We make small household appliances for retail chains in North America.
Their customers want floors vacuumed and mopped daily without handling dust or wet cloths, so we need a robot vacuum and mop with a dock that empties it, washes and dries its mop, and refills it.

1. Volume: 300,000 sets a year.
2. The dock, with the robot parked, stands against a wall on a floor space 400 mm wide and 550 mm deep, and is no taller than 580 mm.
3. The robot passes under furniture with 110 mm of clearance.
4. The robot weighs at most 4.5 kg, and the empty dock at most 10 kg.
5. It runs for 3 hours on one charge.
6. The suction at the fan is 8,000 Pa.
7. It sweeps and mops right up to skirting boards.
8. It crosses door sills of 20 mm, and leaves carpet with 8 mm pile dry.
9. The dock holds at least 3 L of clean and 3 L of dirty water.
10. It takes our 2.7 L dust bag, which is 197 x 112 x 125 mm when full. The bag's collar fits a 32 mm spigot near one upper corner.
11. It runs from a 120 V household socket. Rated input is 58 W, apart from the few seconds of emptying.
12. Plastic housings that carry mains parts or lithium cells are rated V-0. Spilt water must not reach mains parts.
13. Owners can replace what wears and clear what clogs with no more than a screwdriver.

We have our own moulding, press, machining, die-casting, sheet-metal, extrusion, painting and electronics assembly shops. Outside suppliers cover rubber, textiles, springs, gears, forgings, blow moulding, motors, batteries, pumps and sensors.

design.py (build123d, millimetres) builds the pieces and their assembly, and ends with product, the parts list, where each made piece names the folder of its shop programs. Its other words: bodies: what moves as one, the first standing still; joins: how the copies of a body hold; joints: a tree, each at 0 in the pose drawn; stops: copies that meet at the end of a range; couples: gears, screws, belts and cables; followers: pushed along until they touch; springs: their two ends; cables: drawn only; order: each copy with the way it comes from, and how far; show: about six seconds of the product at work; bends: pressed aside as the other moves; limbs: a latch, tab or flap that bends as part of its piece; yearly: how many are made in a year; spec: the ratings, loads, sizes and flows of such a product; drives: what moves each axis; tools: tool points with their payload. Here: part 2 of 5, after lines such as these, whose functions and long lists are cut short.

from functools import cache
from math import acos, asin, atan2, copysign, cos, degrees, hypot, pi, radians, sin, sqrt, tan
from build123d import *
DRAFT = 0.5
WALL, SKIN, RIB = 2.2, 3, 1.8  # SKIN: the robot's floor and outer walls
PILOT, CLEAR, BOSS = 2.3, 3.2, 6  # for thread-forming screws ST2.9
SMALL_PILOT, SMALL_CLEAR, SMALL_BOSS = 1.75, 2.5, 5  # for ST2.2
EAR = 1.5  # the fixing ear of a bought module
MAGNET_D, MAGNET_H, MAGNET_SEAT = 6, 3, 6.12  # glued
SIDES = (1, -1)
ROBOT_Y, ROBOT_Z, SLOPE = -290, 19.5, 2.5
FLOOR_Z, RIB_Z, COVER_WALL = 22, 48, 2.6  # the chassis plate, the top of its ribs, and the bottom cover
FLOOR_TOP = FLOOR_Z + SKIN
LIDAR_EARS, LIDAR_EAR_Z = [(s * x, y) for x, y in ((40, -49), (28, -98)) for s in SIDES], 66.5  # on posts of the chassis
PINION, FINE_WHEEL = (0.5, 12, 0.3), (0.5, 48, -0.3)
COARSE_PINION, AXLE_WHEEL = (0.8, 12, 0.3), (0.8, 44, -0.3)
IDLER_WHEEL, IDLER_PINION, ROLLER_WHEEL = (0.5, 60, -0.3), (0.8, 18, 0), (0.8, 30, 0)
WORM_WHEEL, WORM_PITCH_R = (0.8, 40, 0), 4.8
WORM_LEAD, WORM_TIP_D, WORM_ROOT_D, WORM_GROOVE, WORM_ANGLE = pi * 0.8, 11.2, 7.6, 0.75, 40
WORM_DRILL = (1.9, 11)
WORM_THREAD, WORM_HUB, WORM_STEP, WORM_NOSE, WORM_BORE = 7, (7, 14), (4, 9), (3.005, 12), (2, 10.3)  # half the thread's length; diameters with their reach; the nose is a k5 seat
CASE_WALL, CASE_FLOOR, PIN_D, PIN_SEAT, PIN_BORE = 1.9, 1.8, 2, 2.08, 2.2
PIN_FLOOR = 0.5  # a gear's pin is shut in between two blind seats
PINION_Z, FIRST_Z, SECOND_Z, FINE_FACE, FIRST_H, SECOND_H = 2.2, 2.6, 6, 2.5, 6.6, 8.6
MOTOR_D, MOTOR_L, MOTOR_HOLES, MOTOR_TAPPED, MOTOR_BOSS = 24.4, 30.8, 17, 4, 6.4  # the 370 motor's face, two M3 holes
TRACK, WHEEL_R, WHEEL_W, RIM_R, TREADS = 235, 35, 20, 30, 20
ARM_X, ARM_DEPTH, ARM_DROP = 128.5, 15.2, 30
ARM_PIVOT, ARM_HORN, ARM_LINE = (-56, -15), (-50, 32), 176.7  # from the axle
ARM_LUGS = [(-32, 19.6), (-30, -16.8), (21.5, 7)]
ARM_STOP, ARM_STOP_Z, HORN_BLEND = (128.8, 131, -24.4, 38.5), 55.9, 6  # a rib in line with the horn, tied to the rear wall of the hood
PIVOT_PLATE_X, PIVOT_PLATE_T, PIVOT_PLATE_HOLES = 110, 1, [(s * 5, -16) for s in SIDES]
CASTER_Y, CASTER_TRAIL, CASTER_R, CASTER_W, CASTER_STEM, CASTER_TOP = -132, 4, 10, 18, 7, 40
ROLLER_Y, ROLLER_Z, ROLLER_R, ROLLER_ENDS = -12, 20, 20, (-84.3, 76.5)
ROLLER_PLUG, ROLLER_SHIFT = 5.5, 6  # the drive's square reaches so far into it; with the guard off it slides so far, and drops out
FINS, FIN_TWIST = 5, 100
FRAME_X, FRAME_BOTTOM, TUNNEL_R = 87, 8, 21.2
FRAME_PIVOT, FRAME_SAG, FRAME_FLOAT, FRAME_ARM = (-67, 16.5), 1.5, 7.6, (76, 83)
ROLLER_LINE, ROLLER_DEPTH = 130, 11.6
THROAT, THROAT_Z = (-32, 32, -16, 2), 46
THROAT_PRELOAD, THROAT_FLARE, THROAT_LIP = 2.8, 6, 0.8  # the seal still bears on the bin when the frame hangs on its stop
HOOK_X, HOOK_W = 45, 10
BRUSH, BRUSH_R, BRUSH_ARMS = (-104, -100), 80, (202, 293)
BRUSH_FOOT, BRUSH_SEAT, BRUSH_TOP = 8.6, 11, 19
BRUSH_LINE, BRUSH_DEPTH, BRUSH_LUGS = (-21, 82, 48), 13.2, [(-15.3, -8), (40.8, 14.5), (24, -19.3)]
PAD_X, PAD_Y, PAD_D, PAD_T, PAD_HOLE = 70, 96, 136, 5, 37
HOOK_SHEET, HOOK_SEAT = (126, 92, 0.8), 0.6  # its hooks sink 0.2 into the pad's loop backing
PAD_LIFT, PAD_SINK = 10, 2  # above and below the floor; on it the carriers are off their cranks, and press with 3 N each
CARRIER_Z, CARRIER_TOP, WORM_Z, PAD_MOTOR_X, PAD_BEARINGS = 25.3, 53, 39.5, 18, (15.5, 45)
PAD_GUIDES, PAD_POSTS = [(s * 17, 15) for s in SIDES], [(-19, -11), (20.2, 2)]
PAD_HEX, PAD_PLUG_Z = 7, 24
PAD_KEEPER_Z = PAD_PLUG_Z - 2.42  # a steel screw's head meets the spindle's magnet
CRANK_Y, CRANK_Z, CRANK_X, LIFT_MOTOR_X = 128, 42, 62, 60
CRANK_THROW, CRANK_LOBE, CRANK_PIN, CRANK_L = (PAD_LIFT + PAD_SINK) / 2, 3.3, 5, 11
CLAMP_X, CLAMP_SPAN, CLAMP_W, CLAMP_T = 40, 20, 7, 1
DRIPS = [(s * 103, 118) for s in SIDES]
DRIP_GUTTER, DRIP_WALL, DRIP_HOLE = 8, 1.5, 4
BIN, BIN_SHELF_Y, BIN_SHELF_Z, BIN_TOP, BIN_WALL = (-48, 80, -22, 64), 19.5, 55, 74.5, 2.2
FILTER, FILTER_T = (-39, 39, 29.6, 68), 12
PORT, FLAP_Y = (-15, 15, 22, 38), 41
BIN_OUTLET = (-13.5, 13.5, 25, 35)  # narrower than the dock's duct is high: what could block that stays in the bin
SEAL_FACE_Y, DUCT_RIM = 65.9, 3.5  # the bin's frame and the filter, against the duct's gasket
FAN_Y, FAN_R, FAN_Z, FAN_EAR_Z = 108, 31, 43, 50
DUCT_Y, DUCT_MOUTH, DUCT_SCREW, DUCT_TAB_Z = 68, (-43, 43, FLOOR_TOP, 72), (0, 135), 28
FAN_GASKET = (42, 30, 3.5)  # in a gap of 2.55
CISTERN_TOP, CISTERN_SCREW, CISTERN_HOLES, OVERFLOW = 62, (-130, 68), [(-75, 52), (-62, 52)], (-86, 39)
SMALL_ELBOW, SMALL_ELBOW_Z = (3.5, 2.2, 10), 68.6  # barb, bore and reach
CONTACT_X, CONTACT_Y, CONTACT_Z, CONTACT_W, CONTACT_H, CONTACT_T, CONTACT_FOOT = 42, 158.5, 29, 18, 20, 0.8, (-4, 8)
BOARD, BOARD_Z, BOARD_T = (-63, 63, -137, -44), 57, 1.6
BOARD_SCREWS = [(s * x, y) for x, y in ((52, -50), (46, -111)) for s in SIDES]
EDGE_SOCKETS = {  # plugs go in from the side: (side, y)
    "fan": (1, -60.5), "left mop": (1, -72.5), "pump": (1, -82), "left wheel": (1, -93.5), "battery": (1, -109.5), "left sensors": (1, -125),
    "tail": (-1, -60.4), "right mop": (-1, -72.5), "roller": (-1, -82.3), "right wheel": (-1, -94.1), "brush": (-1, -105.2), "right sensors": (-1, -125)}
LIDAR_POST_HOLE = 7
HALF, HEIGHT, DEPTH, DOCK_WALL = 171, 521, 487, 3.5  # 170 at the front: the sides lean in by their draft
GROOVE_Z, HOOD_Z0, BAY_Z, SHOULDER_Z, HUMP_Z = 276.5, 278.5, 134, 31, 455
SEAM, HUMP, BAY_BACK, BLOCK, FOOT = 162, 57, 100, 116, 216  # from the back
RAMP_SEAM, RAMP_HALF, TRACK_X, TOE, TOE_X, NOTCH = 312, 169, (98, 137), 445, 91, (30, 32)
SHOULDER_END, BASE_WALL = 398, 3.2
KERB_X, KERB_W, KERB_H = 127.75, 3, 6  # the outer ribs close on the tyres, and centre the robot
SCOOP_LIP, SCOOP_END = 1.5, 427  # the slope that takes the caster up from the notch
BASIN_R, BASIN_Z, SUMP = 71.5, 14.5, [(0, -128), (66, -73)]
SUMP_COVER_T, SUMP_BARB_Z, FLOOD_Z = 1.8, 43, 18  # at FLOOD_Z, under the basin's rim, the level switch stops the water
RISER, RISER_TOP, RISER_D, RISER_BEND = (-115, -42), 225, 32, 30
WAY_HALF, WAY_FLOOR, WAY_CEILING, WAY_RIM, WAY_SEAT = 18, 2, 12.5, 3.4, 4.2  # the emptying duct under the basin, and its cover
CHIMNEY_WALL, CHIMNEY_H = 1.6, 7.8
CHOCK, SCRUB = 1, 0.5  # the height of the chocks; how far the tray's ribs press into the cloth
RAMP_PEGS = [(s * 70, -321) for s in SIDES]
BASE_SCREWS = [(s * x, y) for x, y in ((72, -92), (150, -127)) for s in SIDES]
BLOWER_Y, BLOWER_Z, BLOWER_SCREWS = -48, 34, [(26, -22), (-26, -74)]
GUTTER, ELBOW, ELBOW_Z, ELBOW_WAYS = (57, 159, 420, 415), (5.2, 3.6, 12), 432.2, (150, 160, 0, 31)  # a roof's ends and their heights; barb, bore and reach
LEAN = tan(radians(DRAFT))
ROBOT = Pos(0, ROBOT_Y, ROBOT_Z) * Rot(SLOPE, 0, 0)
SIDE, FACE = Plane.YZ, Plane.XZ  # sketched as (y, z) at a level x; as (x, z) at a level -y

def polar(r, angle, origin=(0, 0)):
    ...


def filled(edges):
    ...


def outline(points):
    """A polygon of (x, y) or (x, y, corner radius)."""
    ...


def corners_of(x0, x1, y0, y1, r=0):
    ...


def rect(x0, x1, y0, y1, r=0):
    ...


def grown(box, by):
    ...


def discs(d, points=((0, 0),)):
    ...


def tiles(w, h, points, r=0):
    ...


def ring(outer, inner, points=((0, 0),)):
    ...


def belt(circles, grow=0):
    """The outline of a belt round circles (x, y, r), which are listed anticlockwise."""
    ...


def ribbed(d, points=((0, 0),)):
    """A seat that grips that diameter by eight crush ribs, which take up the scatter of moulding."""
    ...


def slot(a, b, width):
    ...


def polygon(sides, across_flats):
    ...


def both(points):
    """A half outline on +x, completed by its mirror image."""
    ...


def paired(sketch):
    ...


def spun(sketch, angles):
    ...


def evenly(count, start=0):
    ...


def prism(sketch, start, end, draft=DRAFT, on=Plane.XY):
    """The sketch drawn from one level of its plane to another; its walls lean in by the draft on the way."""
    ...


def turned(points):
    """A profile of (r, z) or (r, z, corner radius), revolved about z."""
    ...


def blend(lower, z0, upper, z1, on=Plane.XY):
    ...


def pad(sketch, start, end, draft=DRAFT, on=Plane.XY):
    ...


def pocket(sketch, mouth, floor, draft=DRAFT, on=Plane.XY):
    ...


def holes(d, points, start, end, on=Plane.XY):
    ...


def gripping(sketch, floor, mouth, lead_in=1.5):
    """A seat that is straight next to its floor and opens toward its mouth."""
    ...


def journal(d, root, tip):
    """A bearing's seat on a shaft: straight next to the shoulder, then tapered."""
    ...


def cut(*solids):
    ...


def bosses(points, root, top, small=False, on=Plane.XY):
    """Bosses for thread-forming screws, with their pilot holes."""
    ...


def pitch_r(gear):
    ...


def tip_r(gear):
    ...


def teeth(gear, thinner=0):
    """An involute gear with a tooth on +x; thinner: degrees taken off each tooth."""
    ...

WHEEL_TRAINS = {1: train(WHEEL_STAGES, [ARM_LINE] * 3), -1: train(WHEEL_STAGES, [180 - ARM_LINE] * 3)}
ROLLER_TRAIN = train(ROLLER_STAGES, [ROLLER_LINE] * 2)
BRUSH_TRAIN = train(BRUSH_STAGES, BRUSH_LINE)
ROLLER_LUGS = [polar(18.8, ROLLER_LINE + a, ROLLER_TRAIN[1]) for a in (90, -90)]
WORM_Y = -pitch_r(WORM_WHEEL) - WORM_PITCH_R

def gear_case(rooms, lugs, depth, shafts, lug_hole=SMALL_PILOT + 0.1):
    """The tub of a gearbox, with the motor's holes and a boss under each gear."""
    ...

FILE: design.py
def gear_cover(rooms, lugs, depth, shafts, tops):
    """The lid of a gearbox. Its pins and the motor's side of the lip locate it; tops: where each gear ends."""
    pad(belt(rooms, CASE_WALL - 0.1) + discs(SMALL_BOSS + 0.1, lugs), depth, depth + CASE_FLOOR, 0)
    pad((belt(rooms, -0.1) - belt(rooms, -1.3)) & discs(26, shafts[-1:]), depth, depth - 1.5, 0)
    for shaft, top in zip(shafts[-2:0:-1], tops):
        pad(discs(4.6, [shaft]), depth, top + 0.2, 1)
    holes(PIN_SEAT, shafts[1:-1], 0, depth + CASE_FLOOR - PIN_FLOOR + 0.08)
    holes(SMALL_CLEAR, lugs, depth, depth + CASE_FLOOR)


def compound_gear(wheel, pinion, height):
    with BuildPart() as part:
        pad(teeth(wheel), 0, FINE_FACE, 0)
        pad(teeth(pinion), FINE_FACE, height, 0)
        if pitch_r(pinion) > 6:
            pocket(ring(2 * pitch_r(pinion) - 5, 5.5), height, FINE_FACE - 0.5, 1)
        holes(PIN_BORE, [(0, 0)], 0, height)
    return part.part


@cache
def make_motor_pinion():
    with BuildPart() as part:
        pad(teeth(PINION), 0, 3.6, 0)
        holes(PIN_D - 0.04, [(0, 0)], 0, 3.6)
    return part.part


@cache
def make_first_gear():
    return compound_gear(FINE_WHEEL, PINION, FIRST_H)


@cache
def make_second_gear():
    return compound_gear(FINE_WHEEL, COARSE_PINION, SECOND_H)


@cache
def make_roller_idler():
    return compound_gear(IDLER_WHEEL, IDLER_PINION, 8.4)


ARM_ROOMS = [(0, 0, tip_r(AXLE_WHEEL) + 0.8), (*WHEEL_TRAINS[1][-1][:2], 12.2)]
HUB_SQUARE, HUB_FACE = 5.5, TRACK / 2 - WHEEL_W / 2 - ARM_X


def horn_outline(motor):
    """The horn carries the spring's pin, and its edge meets the stop when the wheel drops; it blends into the gear case."""
    with BuildSketch() as sketch:
        add(belt([(*ARM_HORN, 3), (motor[0] + 4, motor[1] + 9, 8)]) + belt(ARM_ROOMS, CASE_WALL - 0.2))
        fillet(sketch.vertices().filter_by_position(Axis.Y, 0, ARM_ROOMS[0][2]), HORN_BLEND)
    return sketch.sketch


@cache
def make_left_wheel_arm():
    motor = WHEEL_TRAINS[1][-1]
    with BuildPart() as part:
        pad(belt([(*ARM_PIVOT, 4.3), (motor[0], motor[1] - 11, 5)]), 0, ARM_DEPTH, 0.6)
        pad(horn_outline(motor), 0, 3)
        pad(discs(3.1, [ARM_HORN]), 3, ARM_DEPTH)
        gear_case(ARM_ROOMS, ARM_LUGS, ARM_DEPTH, WHEEL_TRAINS[1])
        pad(discs(19.6), 0, -6.4, 1)
        gripping(ribbed(16), -5, CASE_FLOOR)  # bearing 688
        pocket(discs(14.2), -6.4, -5, 4)
        gripping(ribbed(4, [ARM_PIVOT]), 0, ARM_DEPTH, 0.6)
    return part.part


@cache
def make_left_arm_cover():
    with BuildPart() as part:
        gear_cover(ARM_ROOMS, ARM_LUGS, ARM_DEPTH, WHEEL_TRAINS[1], (FIRST_Z + FIRST_H, SECOND_Z + SECOND_H))
        pad(discs(12), ARM_DEPTH, ARM_DEPTH - 0.6, 0)
        holes(8.15, [(0, 0)], 0, ARM_DEPTH + CASE_FLOOR)
    return part.part


def mirrored(piece):
    with BuildPart() as part:
        add(piece)
        mirror(about=Plane.YZ, mode=Mode.REPLACE)
    return part.part


@cache
def make_right_wheel_arm():
    return mirrored(make_left_wheel_arm())


@cache
def make_right_arm_cover():
    return mirrored(make_left_arm_cover())


PIVOT_PLATE_CORNERS = both([(8.5, -20, 2), (8.5, -6, 1), (16, -6, 1), (16, 2.5, 1)])


@cache
def make_pivot_plate():
    """Keeps a wheel arm's pin, which lies along x, in its saddles."""
    with BuildPart() as part:
        pad(outline(PIVOT_PLATE_CORNERS), 0, PIVOT_PLATE_T, 0)
        holes(SMALL_CLEAR, PIVOT_PLATE_HOLES, 0, PIVOT_PLATE_T)
    return part.part


WHEEL_GEAR_Z = 9.2


@cache
def make_wheel_gear():
    with BuildPart() as part:
        pad(teeth(AXLE_WHEEL), WHEEL_GEAR_Z, 14.4, 0)
        pocket(ring(28.5, 12), 14.4, WHEEL_GEAR_Z + 2.2, 1)
        pad(discs(8), 14.4, ARM_DEPTH + CASE_FLOOR, 0)
        pad(discs(10.4), WHEEL_GEAR_Z, 0, 0.8)
        journal(8, 0, -5.1)
        pad(polygon(4, HUB_SQUARE), -5.1, HUB_FACE + 4.5)
        pocket(discs(5), ARM_DEPTH + CASE_FLOOR, -4, 0.8)
        pocket(discs(PILOT + 0.1), HUB_FACE + 4.5, -6, 0.8)
    return part.part


@cache
def make_wheel_hub():
    with BuildPart() as part:
        pad(discs(2 * RIM_R), HUB_FACE, HUB_FACE + WHEEL_W)
        pocket(discs(2 * (RIM_R - SKIN)), HUB_FACE + WHEEL_W, HUB_FACE + SKIN, 1)
        pad(spun(rect(RIM_R - 1, RIM_R + 1, -1, 1), evenly(5)), HUB_FACE, HUB_FACE + WHEEL_W)  # keys for the tyre
        pad(spun(rect(4, RIM_R - 1, -0.7, 0.7), evenly(5)), HUB_FACE + SKIN, -9)
        pad(discs(10.4), HUB_FACE + SKIN, -5.1)
        pocket(polygon(4, HUB_SQUARE + 0.06), -5.1, HUB_FACE + 4.5)
        pocket(discs(6.4), HUB_FACE, HUB_FACE + 2.5)
        holes(CLEAR, [(0, 0)], HUB_FACE, HUB_FACE + 5)
    return part.part


@cache
def make_tyre():
    """Stretched over the hub."""
    gap = rect(WHEEL_R - 2, WHEEL_R + 1, -2, 2)
    with BuildPart() as part:
        add(turned([(RIM_R - 0.65, 0), (WHEEL_R, 0, 1), (WHEEL_R, WHEEL_W, 1), (RIM_R - 0.82, WHEEL_W)]))
        pocket(spun(gap, evenly(TREADS, 4.5)), 0, WHEEL_W / 2 - 1, 1)
        pocket(spun(gap, evenly(TREADS, -4.5)), WHEEL_W, WHEEL_W / 2 + 1, 1)
        pocket(spun(rect(RIM_R - 1, RIM_R + 1, -1, 1), evenly(5)), 0, WHEEL_W)
    return part.part


CASTER_PIN = 24


def caster_pin_hole():
    return prism(discs(2.96, [(CASTER_TRAIL, CASTER_R)]), 30, -CASTER_PIN / 2 - 0.6, 0, SIDE)


@cache
def make_caster_fork():
    with BuildPart() as part:
        add(turned([(0, 24), (20, 24), (19.8, 15, 12), (17.4, 6.5), (16.2, 6.5), (16, 22), (0, 22)]))
        pad(paired(rect(CASTER_W / 2 + 0.2, CASTER_PIN / 2 + 0.4, CASTER_TRAIL - 3.8, CASTER_TRAIL + 3.8, 1.2)), 22, 6.5, 0.6)
        pad(discs(12), 24, 24.95)
        pad(discs(CASTER_STEM), 24.95, CASTER_TOP, 0.6)
        pocket(discs(PILOT + 0.1), CASTER_TOP, 26)
        cut(caster_pin_hole())
    return part.part


@cache
def make_caster_wheel():
    half = CASTER_W / 2
    with BuildPart() as part:
        add(turned([(1.58, 0), (1.7, -half), (CASTER_R - 2, -half, 1), (CASTER_R + 0.3, 0, 9.5), (CASTER_R - 2, half, 1), (1.7, half)]))
        for s in SIDES:
            pocket(ring(12.4, 7), s * half, s * 1, 1)
    return part.part


# ======================================================================== robot: roller
ROLLER_ROOMS = [(0, 0, tip_r(ROLLER_WHEEL) + 0.7), (*ROLLER_TRAIN[1][:2], tip_r(IDLER_WHEEL) + 0.7), (*ROLLER_TRAIN[2][:2], 12.2), (*ROLLER_TRAIN[1][:2], tip_r(IDLER_WHEEL) + 0.7)]
FRAME_SCREWS = [(ROLLER_Y - x, ROLLER_Z + y) for x, y in ROLLER_LUGS]
ROLLER_SQUARE, CAP_NECK, CAP_FLANGE = 4.6, 12, 2.2
HOOKS = [(s * HOOK_X, ROLLER_Y + way * (TUNNEL_R + 4), way) for s in SIDES for way in SIDES]


@cache
def make_roller_gear_case():
    with BuildPart() as part:
        gear_case(ROLLER_ROOMS, ROLLER_LUGS, ROLLER_DEPTH, ROLLER_TRAIN, SMALL_CLEAR + 0.2)
        holes(6.55, [(0, 0)], 0, CASE_FLOOR)
    return part.part


@cache
def make_roller_gear_cover():
    with BuildPart() as part:
        gear_cover(ROLLER_ROOMS, ROLLER_LUGS, ROLLER_DEPTH, ROLLER_TRAIN, (FIRST_Z + 8.4,))
        pad(discs(9), ROLLER_DEPTH, ROLLER_DEPTH - 0.6, 0)
        holes(6.15, [(0, 0)], 0, ROLLER_DEPTH + CASE_FLOOR)
    return part.part


ROLLER_GEAR_Z, ROLLER_GEAR_END = 5.8, -FRAME_X - ROLLER_ENDS[0] - ROLLER_PLUG


@cache
def make_roller_gear():
    with BuildPart() as part:
        pad(teeth(ROLLER_WHEEL), ROLLER_GEAR_Z, 10.8, 0)
        pocket(ring(18, 9), 10.8, ROLLER_GEAR_Z + 2.2, 1)
        pad(discs(6), 10.8, ROLLER_DEPTH + CASE_FLOOR, 0)
        pad(discs(7.4), ROLLER_GEAR_Z, CASE_FLOOR + 0.2, 1)
        journal(6.4, CASE_FLOOR + 0.2, -2.5)
        pad(polygon(4, ROLLER_SQUARE - 0.15), -2.5, ROLLER_GEAR_END)
        pocket(discs(2.8), ROLLER_DEPTH + CASE_FLOOR, -2, 1)
    return part.part


def tunnel(r, half, level):
    """The roller's tunnel of that radius; its walls lean in upward from the level."""
    lean = LEAN * (ROLLER_Z + r - level)
    arch = outline([(ROLLER_Y - r - lean, level), (ROLLER_Y + r + lean, level), (ROLLER_Y + r, ROLLER_Z + r, r - 0.5), (ROLLER_Y - r, ROLLER_Z + r, r - 0.5)])
    return prism(arch, -100, 100, 0, SIDE) & prism(rect(-half, half, -60, 60), level, 60)


def frame_notches():
    """The throat, and the notch for the roller's cap."""
    return [prism(rect(*grown(THROAT, -1.6), 2), ROLLER_Z, THROAT_Z), prism(rect(80, 95, ROLLER_Y - CAP_NECK / 2 - 0.2, ROLLER_Y + CAP_NECK / 2 + 0.2), FRAME_BOTTOM, ROLLER_Z + CAP_NECK / 2 + 0.05)]


def frame_holes():
    return [prism(discs(SMALL_PILOT, FRAME_SCREWS), -120, -FRAME_X + 7, 0, SIDE), prism(discs(8, [(ROLLER_Y, ROLLER_Z)]), -120, -FRAME_X + 2.4, 0, SIDE)]


@cache
def make_roller_frame():
    (y, z), outer = FRAME_PIVOT, TUNNEL_R + 2
    with BuildPart() as part:
        add(tunnel(outer, FRAME_X, z))
        pad(rect(-FRAME_X, FRAME_X, ROLLER_Y - outer - 0.2, ROLLER_Y + outer + 0.2), z, FRAME_BOTTOM)
        pad(rect(*THROAT, 3.6), 30, THROAT_Z)
        for sy, sz in FRAME_SCREWS:
            pad(rect(-FRAME_X, -FRAME_X + 8.5, sy - 4.5 * (sy > 0) - 3 * (sy < 0), sy + 3), z if sy > 0 else 38, sz + 3)
        for s in SIDES:
            pad(outline([(y - 2, z - 2, 1.99), (ROLLER_Y - TUNNEL_R - 1, z - 2), (ROLLER_Y - TUNNEL_R - 1, z + 2), (y - 2, z + 2, 1.99)]), s * FRAME_ARM[0], s * FRAME_ARM[1], 0, SIDE)
            pad(discs(3.96, [FRAME_PIVOT]), s * FRAME_ARM[1], s * FRAME_X, 0, SIDE)
        pad(tiles(HOOK_W + 2, 2.6, [(x, hy - way * 1.4) for x, hy, way in HOOKS]), z - 1, z + 2, 0)
        cut(tunnel(TUNNEL_R, FRAME_X - 2, FRAME_BOTTOM), *frame_notches(), *frame_holes())
    return part.part


ROLLER_L = ROLLER_ENDS[1] - ROLLER_ENDS[0]


def roller_core_outside():
    return prism(discs(20), ROLLER_L, 0)


@cache
def make_roller_core():
    with BuildPart() as part:
        add(roller_core_outside())
        pocket(discs(15.4), ROLLER_L, 2)
        gripping(ribbed(16), ROLLER_L - 5, ROLLER_L)  # bearing 688
        pad(discs(9.2), 2, 10, 1)
        pocket(polygon(4, ROLLER_SQUARE + 0.05), 0, 8.3)
    return part.part


@cache
def make_roller_sleeve():
    section = discs(22.6) + spun(outline([(10, -1.1), (ROLLER_R - 0.1, -0.5), (ROLLER_R - 0.1, 0.5), (10, 1.1)]), evenly(FINS))
    with BuildPart() as part:
        add(Solid.extrude_linear_with_rotation(section.face().moved(Pos(0, 0, 2)), (0, 0, 2), (0, 0, ROLLER_L - 3.5), FIN_TWIST))
        cut(roller_core_outside())
    return part.part


@cache
def make_roller_cap():
    end = FRAME_X - ROLLER_ENDS[1]
    with BuildPart() as part:
        pad(discs(20), 0.5, CAP_FLANGE, 0)
        pad(polygon(4, CAP_NECK), CAP_FLANGE, end)
        pad(discs(10.2), 0.5, 0, 0)
        journal(8, 0, -5)
        pocket(discs(4.6), CAP_FLANGE, -3.4)
        pocket(polygon(4, CAP_NECK - 4), end, CAP_FLANGE)
    return part.part


LIP_Y, LIP_HALF, LIP_H, LIP_T = ROLLER_Y + 17, 78, 6, 1.5


def hook_windows():
    """The windows in the guard through which the barbs are moulded. These slope at 30 degrees, so that a pull by hand takes the guard off."""
    catch, slope = FRAME_PIVOT[1] + 2.05, tan(radians(30))
    return [prism(tiles(HOOK_W + 0.8, 1.8, [(x, y - way * 0.7)]), 0, catch + 2, 0.6) & prism(outline([(y + way * dy, z) for dy, z in ((-2, 0), (1, 0), (1, catch - 1.1 * slope), (-2, catch + 1.9 * slope))]), -FRAME_X, FRAME_X, 0, SIDE)
            for x, y, way in HOOKS]


@cache
def make_roller_guard():
    reach, catch, thrust = TUNNEL_R + 5.7, FRAME_PIVOT[1] + 2.05, ROLLER_ENDS[1] + CAP_FLANGE + 0.3
    with BuildPart() as part:
        pad(rect(-FRAME_X, FRAME_X, ROLLER_Y - reach, ROLLER_Y + reach, 4), 4.5, 2.5, 30)
        pad(rect(-FRAME_X, FRAME_X, ROLLER_Y - TUNNEL_R - 2, ROLLER_Y + TUNNEL_R + 2) - rect(-FRAME_X + 2, FRAME_X - 2, ROLLER_Y - TUNNEL_R, ROLLER_Y + TUNNEL_R), 4.5, FRAME_BOTTOM)
        pad(rect(FRAME_X - 2, FRAME_X, ROLLER_Y - CAP_NECK / 2 + 0.1, ROLLER_Y + CAP_NECK / 2 - 0.1), FRAME_BOTTOM, ROLLER_Z - CAP_NECK / 2 - 0.05)
        for x, y, way in HOOKS:
            hook = outline([(y + way * dy, z) for dy, z in ((-0.7, 4.5), (1.7, 4.5), (1.3, catch + 3.4), (0.4, catch + 3.4), (-0.7, catch + 1.1))])
            add(prism(hook, -FRAME_X, FRAME_X, 0, SIDE) & prism(tiles(HOOK_W, 10, [(x, y)]), 4.5, catch + 4))
        cut(*hook_windows())
        pad(rect(thrust, thrust + 1.8, ROLLER_Y - 10, ROLLER_Y + 10), 4.5, ROLLER_Z - CAP_NECK / 2 - 0.05)  # keeps the roller on its drive
        pad(rect(-LIP_HALF, LIP_HALF, LIP_Y + LIP_T + 0.03, ROLLER_Y + TUNNEL_R + 0.5), 4.5, 0.2 + LIP_H, 0)  # the lip is glued to this ledge
        pocket(rect(-83.5, thrust - 1.5, ROLLER_Y - 15, ROLLER_Y + 14, 2) + rect(-LIP_HALF - 0.2, LIP_HALF + 0.2, LIP_Y - 0.1, LIP_Y + LIP_T + 0.03), 2, 4.5, 0)
    return part.part


@cache
def make_guard_lip():
    with BuildPart() as part:
        pad(rect(-LIP_HALF, LIP_HALF, 0, LIP_H), 0, LIP_T, 0)
    return part.part


@cache
def make_throat_seal():
    """Drawn free; the bin spreads its lip by the preload."""
    lip, inside = BIN_SHELF_Z + THROAT_PRELOAD, THROAT_FLARE - THROAT_LIP
    with BuildPart() as part:
        pad(rect(*grown(THROAT, 0.9), 4.5), THROAT_Z - 2.5, THROAT_Z + 1, 0)
        add(blend(rect(*grown(THROAT, 0.9), 4.5), THROAT_Z + 1, rect(*grown(THROAT, THROAT_FLARE), THROAT_FLARE + 3), lip))
        cut(blend(rect(*grown(THROAT, -0.35), 3.25), THROAT_Z + 1, rect(*grown(THROAT, inside), inside + 3), lip))
        pocket(rect(*grown(THROAT, -0.35), 3.25), THROAT_Z - 2.5, THROAT_Z + 1, 0)
    return part.part


# ======================================================================== robot: side brush
BRUSH_ROOMS = [(*BRUSH_TRAIN[k][:2], r) for k, r in ((0, 13.1), (1, 13.1), (3, 12.2))]
BRUSH_FACE = FLOOR_TOP + BRUSH_DEPTH + CASE_FLOOR
BRUSH_HEX, BRUSH_GEAR_Z, BRUSH_NECK = 6.2, 9.6, BRUSH_FACE - BRUSH_TOP - 0.5


@cache
def make_brush_gear_case():
    with BuildPart() as part:
        gear_case(BRUSH_ROOMS, BRUSH_LUGS, BRUSH_DEPTH, BRUSH_TRAIN)
        holes(3.15, [(0, 0)], 0, CASE_FLOOR)
    return part.part


@cache
def make_brush_gear_cover():
    with BuildPart() as part:
        gear_cover(BRUSH_ROOMS, BRUSH_LUGS, BRUSH_DEPTH, BRUSH_TRAIN, (FIRST_Z + FIRST_H, SECOND_Z + FIRST_H))
        pad(discs(11), BRUSH_DEPTH - 0.6, BRUSH_NECK, 0.8)
        pocket(discs(7.75), BRUSH_DEPTH - 0.6, BRUSH_NECK, 0.6)
    return part.part


@cache
def make_brush_gear():
    end = BRUSH_FACE - BRUSH_SEAT - 2
    with BuildPart() as part:
        pad(teeth(FINE_WHEEL), BRUSH_GEAR_Z, 12.4, 0)
        pad(discs(4.3), BRUSH_GEAR_Z, CASE_FLOOR + 0.2, 0.8)
        pad(discs(3), CASE_FLOOR + 0.2, 0.2, 0)
        pad(discs(7.55), 12.4, BRUSH_NECK + 0.2, 0.6)
        pad(polygon(6, BRUSH_HEX), BRUSH_NECK + 0.2, end)
        pocket(discs(PILOT + 0.1), end, 12, 0.6)
    return part.part


def brush_cone(above, below):
    """The arms fall from the hub along a cone, and their bristles lie on the floor. Free, these go on along the cone, and end 5 below it."""
    line = [(4, 12.6, 0), (56, 0.5, 30), (BRUSH_R + 30, 0.5, 0)]
    return turned([*((r, z + above, bend) for r, z, bend in line), *((r, z - below, bend) for r, z, bend in line[::-1])])


def brush_arm():
    return filled([Edge.make_three_point_arc((8, -3), (23, -1.4), (37.2, 2.8)), Edge.make_line((37.2, 2.8), (35.8, 7.2)), Edge.make_three_point_arc((35.8, 7.2), (22, 2.8), (8, 3)), Edge.make_line((8, 3), (8, -3))])


@cache
def make_bristles():
    with BuildPart() as part:
        pad(outline([(32.4, 2.5), (37, 3.8), (78.9, 13), (78.2, 15), (64, 11.4), (78.1, 15.8), (77.6, 17.6), (63.6, 13), (77.4, 18.4), (76.8, 20.6), (36.2, 6.2), (31.7, 4.7)]), -5, 15, 0)
        add(brush_cone(0.7, 0.7), mode=Mode.INTERSECT)
    return part.part


@cache
def make_side_brush():
    with BuildPart() as part:
        add(turned([(0, BRUSH_FOOT), (12, BRUSH_FOOT, 1), (13, 10.6), (12.8, 17.5), (10.8, 17.5), (10.6, 10.8), (5.7, 10.8), (5.5, BRUSH_TOP), (0, BRUSH_TOP)]))
        add(prism(spun(brush_arm() - discs(22.5), BRUSH_ARMS), 0, 20, 0) & brush_cone(1.4, 1.4))
        cut(*(make_bristles().rotate(Axis.Z, a) for a in BRUSH_ARMS))
        pocket(polygon(6, BRUSH_HEX + 0.04), BRUSH_TOP, BRUSH_SEAT + 2)
        holes(6, [(0, 0)], BRUSH_FOOT, BRUSH_SEAT)
        holes(CLEAR, [(0, 0)], BRUSH_FOOT, BRUSH_TOP)
    return part.part


# ======================================================================== robot: mop; the spindle is the origin
def carrier_outline(inset=0):
    return outline([(-25 + inset, 21.5 - inset, 7 - inset), (-25 + inset, -29.5 + inset, 7 - inset), (PAD_MOTOR_X - inset, -29.5 + inset), (PAD_MOTOR_X - inset, -7 + inset),
                    (25 - inset, -4 + inset), (25 - inset, 21.5 - inset, 7 - inset)])

PAD_MOTOR_SCREWS = [(WORM_Y, WORM_Z + s * MOTOR_HOLES / 2) for s in SIDES]
MOTOR_WALL = (PAD_MOTOR_X - CASE_FLOOR, PAD_MOTOR_X, -29.5, -12)


def guide_holes(d):
    """One is round and one a slot, so that the pins' spacing can't bind them."""
    x, y = PAD_GUIDES[1]
    return discs(d, PAD_GUIDES[:1]) + slot((x - 0.25, y), (x + 0.25, y), d)


def pad_motor_face():
    return prism(rect(PAD_MOTOR_X, 60, MOTOR_WALL[2] - 1, MOTOR_WALL[3] + 1), CARRIER_Z, CARRIER_TOP, 0)


def pad_motor_holes():
    return prism(discs(MOTOR_BOSS + 0.1, [(WORM_Y, WORM_Z)]) + discs(CLEAR, PAD_MOTOR_SCREWS), 60, MOTOR_WALL[0] - 0.2, 0, SIDE)


@cache
def make_left_pad_carrier():
    top, under = CARRIER_Z + 2, CARRIER_TOP - 2
    with BuildPart() as part:
        pad(carrier_outline(), CARRIER_Z, top, 0)
        pad(rect(MOTOR_WALL[0] - (WORM_Z - top) * LEAN, PAD_MOTOR_X + 1, *MOTOR_WALL[2:]), top, CARRIER_TOP - 0.5)
        cut(pad_motor_face())
        pad(discs(25.2), CARRIER_Z, PAD_BEARINGS[0] - 1.5, 0.8)
        gripping(ribbed(21), PAD_BEARINGS[0], top, 1)  # bearing 6801
        holes(12.6, [(0, 0)], PAD_BEARINGS[0] - 1.5, PAD_BEARINGS[0] - 0.4)
        holes(18.5, [(0, 0)], PAD_BEARINGS[0] - 0.4, PAD_BEARINGS[0])
        bosses(PAD_POSTS, top, under, small=True)
        pad(discs(7.8, PAD_GUIDES), top, 37)
        pocket(guide_holes(4.44), 37, CARRIER_Z, 0.6)
        cut(pad_motor_holes())
    return part.part


LIFT_EAR, LIFT_EAR_Z = (-3, 2.8, 21, CRANK_Y - PAD_Y + 3), CRANK_Z - CRANK_THROW + CRANK_PIN / 2


def pad_cover_notches():
    """The opening for the motor's wall, and the room under the lifting ear."""
    return [prism(rect(MOTOR_WALL[0] - 0.3, 30, -35, MOTOR_WALL[3] + 0.4), CARRIER_Z + 2, CARRIER_TOP, 0), prism(rect(*grown(LIFT_EAR, 1)) - carrier_outline(1), CARRIER_Z + 2, LIFT_EAR_Z, 0)]


@cache
def make_left_pad_cover():
    rim, under, race = CARRIER_Z + 2, CARRIER_TOP - 2, (-WORM_NOSE[1], -WORM_STEP[1], WORM_Y - 3.5, WORM_Y + 3.5)
    with BuildPart() as part:
        pad(carrier_outline(), rim, CARRIER_TOP)
        pad(rect(*LIFT_EAR), LIFT_EAR_Z, LIFT_EAR_Z + 2.5)
        pad(outline([(21, LIFT_EAR_Z + 2.5), (LIFT_EAR[3] - 0.5, LIFT_EAR_Z + 2.5), (21, under)]), -0.8, 0.8, 0, SIDE)
        pocket(carrier_outline(1.7), rim, under)
        pad(discs(19.6), under, PAD_BEARINGS[1])
        gripping(ribbed(16), PAD_BEARINGS[1] + 5, PAD_BEARINGS[1])  # bearing 688
        holes(14, [(0, 0)], PAD_BEARINGS[1] + 5, under)
        # a slot for the bearing 683 on the worm's nose takes the thrust both ways
        pad(rect(*grown(race, 1.7)), under, WORM_Z - 3)
        pocket(rect(*grown(race, 0.04)), WORM_Z - 3, WORM_Z + 3.54, 0)
        pocket(rect(race[0] - 2, race[1] + 2, WORM_Y - 2.7, WORM_Y + 2.7), WORM_Z - 3, WORM_Z + 2.7)
        pocket(rect(*race, 0.5), CARRIER_TOP, WORM_Z + 5.3)
        cut(pad_cover_notches()[0])
        pocket(guide_holes(4.2), under, CARRIER_TOP, 0)
        holes(SMALL_CLEAR, PAD_POSTS, under, CARRIER_TOP)
    return part.part


@cache
def make_right_pad_carrier():
    return mirrored(make_left_pad_carrier())


@cache
def make_right_pad_cover():
    return mirrored(make_left_pad_cover())


@cache
def make_pad_spindle():
    """Its teeth lean by the worm's lead angle, to the right, and run in grease."""
    low, high = PAD_BEARINGS
    twist = degrees(2 * WORM_LEAD / (2 * pi * WORM_PITCH_R) / pitch_r(WORM_WHEEL))
    with BuildPart() as part:
        for s in SIDES:  # each flank follows the helix on the half of the face where it draws, and runs straight on the other
            add(blend(teeth(WORM_WHEEL), WORM_Z, teeth(WORM_WHEEL, twist).moved(Rot(0, 0, s * twist / 2)), WORM_Z + 2 * s))
        pocket(ring(26, 12), WORM_Z + 2, WORM_Z, 1)
        pad(discs(10.3), WORM_Z + 2, high, 1)
        journal(8, high, high + 5)
        pad(discs(13.8), WORM_Z - 2, low + 5, 0.8)
        journal(12, low + 5, 12)
        pocket(polygon(6, PAD_HEX + 0.25), 12, PAD_PLUG_Z)
        holes(MAGNET_SEAT, [(0, 0)], PAD_PLUG_Z, PAD_PLUG_Z + MAGNET_H)
        pocket(discs(5.4), high + 5, PAD_PLUG_Z + MAGNET_H + 2, 0.7)
    return part.part


@cache
def make_worm():
    """One start, right-handed; the groove crosses +x at z = 0."""
    root, tip = WORM_ROOT_D / 2, WORM_TIP_D / 2 + 0.1
    flare = WORM_GROOVE / 2 + (tip - root) * tan(radians(WORM_ANGLE / 2))
    groove = FACE.from_local_coords(outline([(root, -WORM_GROOVE / 2), (tip, -flare), (tip, flare), (root, WORM_GROOVE / 2)]).face())
    one_turn = Solid.sweep(groove, Wire([Edge.make_helix(WORM_LEAD, WORM_LEAD, WORM_PITCH_R)]), is_frenet=True)
    with BuildPart() as part:
        add(turned([(0, -WORM_NOSE[1]), (WORM_NOSE[0] / 2, -WORM_NOSE[1]), (WORM_NOSE[0] / 2, -WORM_STEP[1]), (WORM_STEP[0] / 2, -WORM_STEP[1]), (WORM_STEP[0] / 2, -WORM_THREAD),
                    (WORM_TIP_D / 2, -WORM_THREAD), (WORM_TIP_D / 2, WORM_THREAD), (WORM_HUB[0] / 2, WORM_THREAD), (WORM_HUB[0] / 2, WORM_HUB[1]), (0, WORM_HUB[1])]))
        for k in range(-4, 4):
            cut(one_turn.moved(Pos(0, 0, k * WORM_LEAD)))
        for d, depth in (WORM_DRILL, WORM_BORE):
            holes(d, [(0, 0)], WORM_HUB[1], WORM_HUB[1] - depth)
    return part.part


@cache
def make_pad_disc():
    under, top, drip = PAD_T - PAD_SINK, PAD_T - PAD_SINK + 2, hypot(DRIPS[0][0] - PAD_X, DRIPS[0][1] - PAD_Y)
    with BuildPart() as part:
        pad(discs(PAD_D - 6), under, top, 0)
        pad(discs(PAD_HOLE + 1), under, under - 3, 0)
        pocket(ring(PAD_HOLE - 3, 11), top, under - 1)
        pocket(ring(HOOK_SHEET[0] + 0.4, HOOK_SHEET[1] - 0.4), under, under + HOOK_SEAT, 0)
        # a gutter under the drip nozzle; it drains into the cloth at its outer wall, where the spin gathers the water
        outer, inner = 2 * drip + DRIP_GUTTER, 2 * drip - DRIP_GUTTER
        pad(ring(outer + 2 * DRIP_WALL, outer) + ring(inner, inner - 2 * DRIP_WALL), top, top + 2)
        pad(spun(rect(drip + 5, PAD_D / 2 - 4, -0.7, 0.7) + rect(PAD_HOLE / 2 - 1, drip - 5, -0.7, 0.7), evenly(6)), top, top + 1.8)
        holes(DRIP_HOLE, [polar((outer - DRIP_HOLE) / 2 - 0.2, a) for a in evenly(12, 15)], under, top)
        pad(discs(11), top, 11.95)
        pad(polygon(6, PAD_HEX), 11.95, PAD_KEEPER_Z)
        pocket(discs(PILOT + 0.05), PAD_KEEPER_Z, 11.4)
        pocket(discs(7), under - 3, 9.6)
    return part.part


@cache
def make_hook_sheet():
    """Self-adhesive hook tape."""
    with BuildPart() as part:
        pad(ring(*HOOK_SHEET[:2]), 0, HOOK_SHEET[2], 0)
    return part.part


@cache
def make_mop_pad():
    """Microfibre on a stiff loop backing."""
    with BuildPart() as part:
        pad(ring(PAD_D, PAD_HOLE), 0, PAD_T, 0)
    return part.part


def d_shaft(d):
    return discs(d) & rect(-5, 5, -5, d / 2 - 0.5)


@cache
def make_lift_crank():
    """On the gearmotor's D shaft along z; the pin hangs down."""
    with BuildPart() as part:
        pad(belt([(0, 0, CRANK_LOBE - 0.3), (0, -CRANK_THROW, CRANK_LOBE)]), 0, 4, 1)
        pad(discs(CRANK_PIN + 0.04, [(0, -CRANK_THROW)]), 4, CRANK_L, 0.6)
        gripping(d_shaft(2.97), 0, 4)
        pocket(discs(2.2, [(0, -CRANK_THROW)]), CRANK_L, 1.5, 1)
    return part.part


CLAMP_CORNERS = corners_of(-CLAMP_W / 2, CLAMP_W / 2, -CLAMP_SPAN / 2 - 3.5, CLAMP_SPAN / 2 + 3.5, 1.5)


@cache
def make_motor_clamp():
    with BuildPart() as part:
        pad(outline(CLAMP_CORNERS), 0, CLAMP_T, 0)
        holes(SMALL_CLEAR, [(0, s * CLAMP_SPAN / 2) for s in SIDES], 0, CLAMP_T)
    return part.part


# ======================================================================== robot: bin, air and water
FLAP_STUDS = [(s * 9, FLAP_Y + 4) for s in SIDES]


def filter_window():
    return prism(rect(*grown(FILTER, -2), 2), -100, -BIN[3] + BIN_WALL + 0.6, 0, FACE)


def bin_back():
    """The room behind the bin, in which the frame for the duct's gasket stands."""
    return prism(rect(DUCT_MOUTH[0] - 3, DUCT_MOUTH[1] + 3, FLOOR_TOP, BIN_TOP), -100, 1 - BIN[3], 0, FACE)


@cache
def make_bin():
    with BuildPart() as part:
        add(prism(rect(*BIN, 4.5), BIN_TOP, FLOOR_TOP) - prism(rect(-100, 100, -60, BIN_SHELF_Y + 0.3), FLOOR_TOP, BIN_SHELF_Z))
        cut(prism(rect(*grown(BIN, -BIN_WALL), 3), BIN_TOP, FLOOR_TOP + BIN_WALL) - prism(rect(-100, 100, -60, BIN_SHELF_Y + 0.3 + BIN_WALL), FLOOR_TOP, BIN_SHELF_Z + BIN_WALL))
        pad(rect(*THROAT, 4), BIN_SHELF_Z + BIN_WALL, BIN_SHELF_Z + 6)  # a weir keeps the dirt in
        pocket(rect(*grown(THROAT, -2), 2), BIN_SHELF_Z, BIN_SHELF_Z + 6)
        pad(rect(DUCT_MOUTH[0] - 1, DUCT_MOUTH[1] + 1, FLOOR_TOP, DUCT_MOUTH[3] + 1, 4) - rect(*grown(FILTER, 0.1), 3.1), 0.8 - BIN[3], -SEAL_FACE_Y, 0, FACE)
        pocket(rect(*BIN_OUTLET, 2) + discs(2.5, FLAP_STUDS), FLOOR_TOP, FLOOR_TOP + BIN_WALL, 0)
        cut(filter_window())
    return part.part


@cache
def make_bin_lid():
    grips = tiles(22, 30, [(16 + s * 18, 35) for s in SIDES], 8)
    with BuildPart() as part:
        pad(rect(*BIN, 4.5), BIN_TOP, BIN_TOP + BIN_WALL, 0)
        pad(rect(*grown(BIN, -0.1 - BIN_WALL), 3) - rect(*grown(BIN, -BIN_WALL - 1.5), 1.6), BIN_TOP, BIN_TOP - 3, 0)
        pad(tiles(25.6, 33.6, [(16 + s * 18, 35) for s in SIDES], 9.8), BIN_TOP, BIN_TOP - 9, 2)
        pocket(grips, BIN_TOP + BIN_WALL, BIN_TOP - 7.2, 2)
    return part.part


@cache
def make_bin_flap():
    with BuildPart() as part:
        pad(rect(PORT[0] - 0.8, PORT[1] + 0.8, PORT[2] - 0.2, FLAP_Y + 7.5, 2.5), FLOOR_TOP - 1.2, FLOOR_TOP, 0)
        pad(discs(2.5, FLAP_STUDS), FLOOR_TOP, FLOOR_TOP + BIN_WALL, 0)
        pad(discs(3.5, FLAP_STUDS), FLOOR_TOP + BIN_WALL, FLOOR_TOP + BIN_WALL + 2.4, 18)  # barbs, pulled through the bin's floor
    return part.part


def fan_duct_holes():
    return [prism(discs(FAN_GASKET[1], [(0, FAN_Y)]), 60, 38, 0), prism(discs(SMALL_CLEAR, [DUCT_SCREW]), 60, DUCT_TAB_Z + 1, 0)]


@cache
def make_fan_duct():
    passage, floor, roof = (-23, 23, DUCT_MOUTH[2] + DUCT_RIM - 1.8, FAN_Z - 2.2), DUCT_MOUTH[2] + DUCT_RIM, DUCT_MOUTH[3] - DUCT_RIM
    with BuildPart() as part:
        pad(rect(*DUCT_MOUTH, 4), -DUCT_Y, -DUCT_Y - 8, on=FACE)
        pad(rect(*passage, 3), -DUCT_Y, -130, on=FACE)
        pad(rect(-5, 5, DUCT_TAB_Z + 1, DUCT_TAB_Z + 1 + EAR), -130, -139, 0, FACE)
        pocket(rect(*grown(DUCT_MOUTH, -DUCT_RIM), 1.4), -DUCT_Y, -DUCT_Y - 6.2, on=FACE)
        pocket(rect(*grown(passage, -1.8), 1.4), -DUCT_Y, -128.2, on=FACE)
        # four lugs back the filter's frame against the suction
        pad(tiles(2.2, 5, [(s * 28, z) for s in SIDES for z in (floor + 1.5, roof - 1.5)]), -DUCT_Y - 6.2, -DUCT_Y, on=FACE)
        pad(tiles(2, 3.4, [(s * 28, z) for s in SIDES for z in (floor + 2.1, roof - 2.1)]), -DUCT_Y, -SEAL_FACE_Y - 0.3, on=FACE)
        cut(*fan_duct_holes())
    return part.part


DUCT_GASKET = corners_of(*grown(DUCT_MOUTH, -0.1), 4), corners_of(*grown(DUCT_MOUTH, -DUCT_RIM), 1.4), 3  # in a gap of 2.1, between the duct's rim and the bin's frame


def gasket(outer, inner, thickness):
    with BuildPart() as part:
        pad(outline(outer) - outline(inner), 0, thickness, 0)
    return part.part


@cache
def make_duct_gasket():
    return gasket(*DUCT_GASKET)


@cache
def make_fan_gasket():
    with BuildPart() as part:
        pad(ring(*FAN_GASKET[:2]), 0, FAN_GASKET[2], 0)
    return part.part


def cistern_outline(inset=0):
    r = 4 - inset
    return outline([(-50.5 - inset, 62 - inset, r), (-151 + inset, 62 - inset, r), (-151 + inset, 40.8 + inset, r), (-103.5 + inset, 40.8 + inset, 2 + inset), (-103.5 + inset, 29.5 + inset, r), (-50.5 - inset, 29.5 + inset, r)])


@cache
def make_water_tank():
    with BuildPart() as part:
        pad(cistern_outline(), CISTERN_TOP, FLOOR_TOP)
        pocket(cistern_outline(1.4), CISTERN_TOP, FLOOR_TOP + 1.4)
        # a standpipe vents the tank, and spills an overfill onto the pad
        pad(discs(6.6, [OVERFLOW]), FLOOR_TOP, CISTERN_TOP - 3)
        pad(discs(6.6, [OVERFLOW]), FLOOR_TOP, FLOOR_Z - 0.4, 0)
        pocket(discs(4.2, [OVERFLOW]), FLOOR_Z - 0.4, CISTERN_TOP - 3)
    return part.part


@cache
def make_water_tank_top():
    """Two sockets take the hoses' elbows; the pump's goes on as a dip tube."""
    seat = SMALL_ELBOW_Z - SMALL_ELBOW[0] / 2 - 0.75
    with BuildPart() as part:
        pad(cistern_outline() + slot(CISTERN_SCREW, (CISTERN_SCREW[0], 57), 8), CISTERN_TOP, CISTERN_TOP + 1.6, 0)
        pad(cistern_outline(1.45) - cistern_outline(2.6), CISTERN_TOP, CISTERN_TOP - 1.5, 0)
        pad(discs(6.4, CISTERN_HOLES), CISTERN_TOP + 1.6, seat)
        for hole, end in zip(CISTERN_HOLES, (SMALL_ELBOW_Z - SMALL_ELBOW[2] - 1.5, FLOOR_TOP + 3)):
            pad(discs(7, [hole]), CISTERN_TOP, end)
            pocket(discs(SMALL_ELBOW[0] - 0.1, [hole]), CISTERN_TOP, end, -DRAFT)
        pocket(discs(SMALL_ELBOW[0] - 0.1, CISTERN_HOLES), CISTERN_TOP, seat, -DRAFT)
        holes(CLEAR, [CISTERN_SCREW], CISTERN_TOP, CISTERN_TOP + 1.6)
    return part.part


@cache
def make_charging_plate():
    """An angle; its foot lies on z = 0, with the screw at the origin."""
    t, (toe, back) = CONTACT_T, CONTACT_FOOT
    with BuildPart() as part:
        pad(outline([(toe, 0), (back, 0, 2 * t), (back, CONTACT_H), (back - t, CONTACT_H), (back - t, t, t), (toe, t)]), -CONTACT_W / 2, CONTACT_W / 2, 0, SIDE)
        holes(SMALL_CLEAR, [(0, 0)], 0, t)
    return part.part


@cache
def make_main_board():
    with BuildPart() as part:
        pad(rect(*BOARD, 4), 0, BOARD_T, 0)
        holes(CLEAR, BOARD_SCREWS, 0, BOARD_T)
        holes(LIDAR_POST_HOLE, LIDAR_EARS, 0, BOARD_T)
        holes(3, [(BOARD[1] - 4.7, EDGE_SOCKETS[name][1]) for name in ("battery", "fan")], 0, BOARD_T)  # for the pegs of the Micro-Fit sockets
    return part.part


# ======================================================================== dock: base and ramp
PADS_Y = (ROBOT * Pos(0, PAD_Y, 0)).position.Y


def running_z(y):
    """The height of the plane on which the robot rolls."""
    return ROBOT_Z + (y - ROBOT_Y) * tan(radians(SLOPE))


def basin_outline(grow=0):
    r = BASIN_R + grow
    return discs(2 * r, [(PAD_X, PADS_Y)]) + discs(2 * r, [(-PAD_X, PADS_Y)]) + rect(-PAD_X - grow, PAD_X + grow, PADS_Y - 25 - grow, PADS_Y + r + 5, 8 + grow)


def channel(drop, front, back):
    """The room between the shoulders, above the running plane."""
    foot, rise = TRACK_X[1] + 2 + drop / 3, 0.7
    section = outline(both([(foot, -drop), (foot + 25 / rise, 25 - drop), (foot + 25 / rise, 60)]))
    return prism(section, -150, 100, 0, FACE).moved(ROBOT) & prism(rect(-250, 250, front, back), SHOULDER_Z + 5, 0)


def base_form(inset=0):
    side = HALF - DOCK_WALL - 1 - inset
    plan = outline(both([(RAMP_HALF - inset, inset - RAMP_SEAM), (RAMP_HALF - inset, -FOOT - 0.4 - inset), (side - 1, -FOOT - 0.4 - inset), (side, -4 - inset)]))
    with BuildPart() as part:
        pad(plan, 0, SHOULDER_Z - inset)
        cut(channel(inset, -330, PADS_Y + inset))
        pocket(basin_outline(inset + 0.15), SHOULDER_Z + 1, BASIN_Z - inset)
        pocket(slot(*SUMP, 16 + 2 * inset), SHOULDER_Z + 1, 6 - inset)
    return part.part


def suction_corners(grow=0):
    """The plan of the emptying duct under the base."""
    w, (x, y) = WAY_HALF + grow, RISER
    k = w * tan(radians(22.5))
    return [(w, -270 - grow, 4 + grow), (w, -215 + k, 30 + w), (x + w, -100 + k, 30 - w + 4), (x + w, y + w, w - 1), (x - w, y + w, w - 1), (x - w, -100 - k, 30 + w), (-w, -215 - k, 30 - w + 4), (-w, -270 - grow, 4 + grow)]


def suction_way(grow=0):
    return outline(suction_corners(grow))


def along_sump(distance, aside=0):
    return polar(aside, SUMP_WAY + 90, polar(distance, SUMP_WAY, SUMP[1]))


WAY_EARS = [(polar(s * (WAY_HALF + 7), a, p), polar(s * WAY_HALF, a, p)) for p, a in (((0, -262), 0), ((-35, -180), 45), ((-85, -130), 45), ((RISER[0], -55), 0)) for s in SIDES]
WAY_SCREWS = [screw for screw, _ in WAY_EARS]
SUMP_WAY = degrees(atan2(SUMP[1][1] - SUMP[0][1], SUMP[1][0] - SUMP[0][0]))
SUMP_VENT, SUMP_PROBE, SUMP_SCREWS, SUMP_TOP = along_sump(-11), along_sump(-24), [along_sump(-24, 13.5), along_sump(13.5)], SHOULDER_Z + SUMP_COVER_T
DOCK_PORT = (*PORT[:2], PORT[2] + ROBOT_Y, PORT[3] + ROBOT_Y)  # the emptying port, under the robot's flap


@cache
def make_base():
    hollow = base_form(BASE_WALL)
    with BuildPart() as part:
        add(base_form())
        cut(hollow)
        ribs = rect(-HALF, HALF, -292, -290.2) + rect(-80, HALF, -55, -53.2) + paired(rect(TRACK / 2 - 0.9, TRACK / 2 + 0.9, -RAMP_SEAM, -290)) + rect(99, 100.8, -262, -4)
        add(prism(ribs, SHOULDER_Z, 0, 0.5) & hollow)
        add(prism(suction_way(2.6) - suction_way(), SHOULDER_Z, WAY_RIM) & hollow)
        pocket(suction_way(-0.4), WAY_RIM, WAY_CEILING)
        add(prism(discs(SMALL_BOSS + 0.4, WAY_SCREWS), SHOULDER_Z, WAY_SEAT) & hollow)
        pocket(discs(SMALL_PILOT + 0.05, WAY_SCREWS), WAY_SEAT, WAY_SEAT + 6.3)
        pad(rect(-90, 90, -RAMP_SEAM - 17, -RAMP_SEAM + 1, 0.4), 0, 2.4, 0)  # the ramp hooks over these pegs
        pad(discs(10, RAMP_PEGS), 2.4, 12)
        pocket(discs(6, RAMP_PEGS), 0, 10)
        for s in SIDES:  # chocks ahead of the tyres keep the robot against the contacts
            add(prism(discs(2 * CHOCK, [(-0.1 - sqrt((WHEEL_R + CHOCK) ** 2 - WHEEL_R ** 2), 0)]), s * (TRACK - WHEEL_W) / 2, s * (TRACK + WHEEL_W) / 2, 0, SIDE).moved(ROBOT))
        # kerbs beside the tyres centre the robot, and stops behind them square it
        inner, outer, stop = (TRACK - WHEEL_W) / 2, KERB_X + KERB_W, sqrt(WHEEL_R ** 2 - (WHEEL_R - KERB_H) ** 2) - 0.2
        add(prism(paired(outline([(KERB_X, -21.6), (outer, -21.6), (outer, stop + KERB_W), (inner, stop + KERB_W), (inner, stop), (KERB_X, stop)])), -0.5, KERB_H, 3).moved(ROBOT))
        pad(discs(BOSS, SUMP_SCREWS), SHOULDER_Z - BASE_WALL, 21)
        holes(PILOT, SUMP_SCREWS, SHOULDER_Z, 22.6)
        holes(5, [(s * 156, -25) for s in SIDES], SHOULDER_Z, SHOULDER_Z - BASE_WALL)  # drains under the ends of the tower's gutters
        pad(discs(RISER_D + 0.1, [RISER]), SHOULDER_Z, SHOULDER_Z + 11)
        pocket(discs(RISER_D - 4, [RISER]), SHOULDER_Z - BASE_WALL, SHOULDER_Z + 11)
        pad(discs(BOSS, BLOWER_SCREWS), SHOULDER_Z, BLOWER_Z)
        pad(discs(BOSS, BLOWER_SCREWS), SHOULDER_Z - BASE_WALL, 24)
        holes(PILOT, BLOWER_SCREWS, BLOWER_Z, 25)
        holes(CLEAR, BASE_SCREWS, SHOULDER_Z, SHOULDER_Z - BASE_WALL)
        pad(rect(*grown(DOCK_PORT, CHIMNEY_WALL), 2 + CHIMNEY_WALL), ROBOT_Z, ROBOT_Z + CHIMNEY_H)  # backs the port's seal
        pocket(rect(*DOCK_PORT, 2), ROBOT_Z + CHIMNEY_H, ROBOT_Z - 4)
    return part.part


@cache
def make_duct_cover():
    """Screwed on from below, so that the owner can clear the duct."""
    with BuildPart() as part:
        pad(suction_way(3) + [slot(*ear, 7.4) for ear in WAY_EARS], 0.2, WAY_FLOOR, 0)
        pad(suction_way(-0.35) - suction_way(-1.7), WAY_FLOOR, 4.4, 0)
        pad(discs(7.2, WAY_SCREWS), WAY_FLOOR, WAY_SEAT, 0)
        holes(4.6, WAY_SCREWS, 0.2, WAY_SEAT - 1.8)
        holes(SMALL_CLEAR, WAY_SCREWS, 0.2, WAY_SEAT)
    return part.part


COVER_GASKET = suction_corners(2.9), suction_corners(-0.2), 2  # in a gap of 1.4


@cache
def make_cover_gasket():
    return gasket(*COVER_GASKET)


@cache
def make_sump_cover():
    """Shuts the sump off from the tower's inside. Its dip tube takes the waste hose, and a spigot the drain of the clean tank's vent."""
    spigots, under = [SUMP[1], SUMP_VENT], SHOULDER_Z - 2
    behind = rect(-10, 100, DOCK_WALL + 0.4 - BLOCK, -40) - rect(52.4, 110, -130, DOCK_WALL + 0.4 - BAY_BACK)
    with BuildPart() as part:
        pad((slot(*SUMP, 22) + [slot(screw, root, 8) for screw, root in zip(SUMP_SCREWS, (SUMP_PROBE, SUMP[1]))]) & behind, SHOULDER_Z, SUMP_TOP, 0)
        pad((slot(*SUMP, 15.5) - slot(*SUMP, 12.9)) & rect(-10, 100, -108, -40), SHOULDER_Z, under, 0)
        pad(discs(ELBOW[0] + 0.6, spigots), SUMP_TOP, SUMP_BARB_Z)
        pad(discs(7, SUMP[1:]), SHOULDER_Z, 8.5)
        pocket(discs(4.2, SUMP[1:]), 8.5, SUMP_BARB_Z)
        pocket(discs(3.6, [SUMP_VENT]), SUMP_BARB_Z, SHOULDER_Z)
        holes(9.2, [SUMP_PROBE], SHOULDER_Z, SUMP_TOP)
        holes(CLEAR, SUMP_SCREWS, SHOULDER_Z, SUMP_TOP)
    return part.part


@cache
def make_port_seal():
    """A sleeve stretched over the base's chimney. Its short lip flares outward, so that the suction draws it against the robot's underside."""
    def round_port(grow):
        return rect(*grown(PORT, grow), 2 + grow)

    with BuildPart() as part:
        pad(round_port(2.7), 2.2, CHIMNEY_H, 0)
        add(blend(round_port(2.7), CHIMNEY_H, round_port(6.4), 13))
        pocket(round_port(CHIMNEY_WALL - 0.3), 2.2, CHIMNEY_H, 0)
        cut(blend(round_port(CHIMNEY_WALL - 0.3), CHIMNEY_H, round_port(5.4), 13))
        cut(prism(rect(-30, 30, 0, 60), 10.1, 20, 0).moved(Rot(SLOPE, 0, 0)))
    return part.part


def ramp_form(inset=0):
    half, front, back = RAMP_HALF - inset, inset - DEPTH, -RAMP_SEAM - 0.3 - inset
    notch = NOTCH[0] + inset
    plan = outline(both([(notch, front + NOTCH[1], 14 + inset), (notch, front, 4 - inset), (half, front, 60 - inset), (half, back)]))

    def side(knee, toe):
        return outline([(-DEPTH - 1, -1), (-RAMP_SEAM, -1), (-RAMP_SEAM, running_z(-RAMP_SEAM) - inset), (-knee, running_z(-knee) - inset, 40), (-DEPTH - 1, toe - inset)])

    def shoulder(y, rise):
        foot, z = TRACK_X[1] + 2 + inset / 3, running_z(y) - inset
        return outline([(foot, 0), (HALF + 5, 0), (HALF + 5, z + rise), (foot + 18, z + rise), (foot, z - 0.05)])

    with BuildPart() as part:
        pad(side(TOE - 17, 4.4), -TOE_X, TOE_X, 0, SIDE)
        for s in SIDES:
            pad(side(TOE, 3), s * TOE_X, s * (HALF + 4), 0, SIDE)
        rise = blend(shoulder(-RAMP_SEAM, SHOULDER_Z - running_z(-RAMP_SEAM)), RAMP_SEAM, shoulder(-SHOULDER_END, 0.4), SHOULDER_END, FACE)
        add([rise, rise.mirror(Plane.YZ)])
        scoop = outline([(-DEPTH - 1, SCOOP_LIP - inset), (NOTCH[1] - DEPTH, SCOOP_LIP - inset), (-SCOOP_END, running_z(-SCOOP_END) - inset), (-SCOOP_END, 20), (-DEPTH - 1, 20)])
        cut(prism(scoop, -50, 50, 0, SIDE) & prism(rect(-notch, notch, -DEPTH - 20, -400), 14, -2, 20))
        add(prism(plan, 0, SHOULDER_Z + 2), mode=Mode.INTERSECT)
    return part.part


@cache
def make_ramp():
    hollow, run = ramp_form(2.9), (-TOE + 4 - ROBOT_Y, -RAMP_SEAM - 2 - ROBOT_Y)
    with BuildPart() as part:
        add(ramp_form())
        cut(hollow)
        ribs = rect(-HALF, HALF, -360, -358.4) + rect(-HALF, HALF, -410, -408.4) + tiles(1.6, 200, [(x, -400) for x in (-TRACK / 2, -45, 0, 45, TRACK / 2)])
        add(prism(ribs, 26, 0) & hollow)
        add(prism(discs(14, RAMP_PEGS), 20, 2.7) & hollow)
        pocket(ribbed(10, RAMP_PEGS), 2.7, 14)
        pocket(rect(-90.3, 90.3, -RAMP_SEAM - 17.3, -RAMP_SEAM), 0, 2.6, 0)
        # a bead inside each wheel track, and outside it a kerb that rises and closes on the tyre
        add(prism(paired(rect(TRACK_X[0] - 0.9, TRACK_X[0] + 0.9, *run, 0.8)), -0.5, 0.7, 10).moved(ROBOT))
        line = [(TRACK_X[1] - 1, run[0], 0), (TRACK_X[1] - 1, run[0] + 30, 150), (KERB_X, run[1] - 25, 150), (KERB_X, run[1], 0)]
        kerb = outline([*line, *((x + KERB_W, y, bend) for x, y, bend in line[::-1])])
        rising = outline([(run[0] - 1, -1), (run[1] + 1, -1), (run[1] + 1, KERB_H), (run[1] - 16, KERB_H), (run[0] - 1, 0.7)])
        add((prism(paired(kerb), -0.5, KERB_H + 1, 3) & prism(rising, -HALF, HALF, 0, SIDE)).moved(ROBOT))
    return part.part


@cache
def make_wash_tray():
    under, top = BASIN_Z + 1, BASIN_Z + 3
    above = prism(rect(-200, 200, -200, 300), SCRUB - PAD_SINK, 40, 0).moved(ROBOT)
    centres = [(s * PAD_X, PADS_Y) for s in SIDES]
    with BuildPart() as part:
        pad(basin_outline(-0.4), under, top, 0)
        pad(basin_outline(-0.4) - basin_outline(-2.2), top, 20)
        scrub = Sketch([slot(polar(22, a, c), polar(64, a + 14, c), 2.2).face() for c in centres for a in evenly(6, 20)])
        pad(scrub, top, 28)
        pad(rect(-12, 12, PADS_Y + 52, PADS_Y + 54), top, 26)  # the grip
        cut(above)
        pad(discs(4, [polar(50, a, c) for c in centres for a in evenly(3, 90)]), under, BASIN_Z, 0)
        pocket(tiles(1.2, 12, [(x, PADS_Y + 65) for x in range(-27, 28, 3)]), under, top, 0)  # the strainer
    return part.part


# ======================================================================== dock: tower
def bay(grow=0):
    """The robot's bay, open to the front."""
    mouth = HALF - 4.6 + grow
    points = both([(mouth, -260), (mouth, -140 + grow * 0.6, 42 + grow), (84 + grow, -105 + grow), (83 + grow, -BAY_BACK + grow)])
    return prism(outline(points), -30, 200, 0) & prism(rect(-200, 200, -60, BAY_Z + 0.2 + grow), SEAM + 20, 90, on=FACE)


def tower_underside():
    return prism(rect(DOCK_WALL - HALF, HALF - DOCK_WALL, -30, SHOULDER_Z + 1.9), 0, SEAM, on=FACE)


def beacon_housing(inset=0):
    return outline(both([(9 - inset / 2, 102 + inset, 5 - inset), (17 - inset, 112 + inset / 2, 5 - inset), (17 - inset, BAY_Z + 1.5 - inset)]))
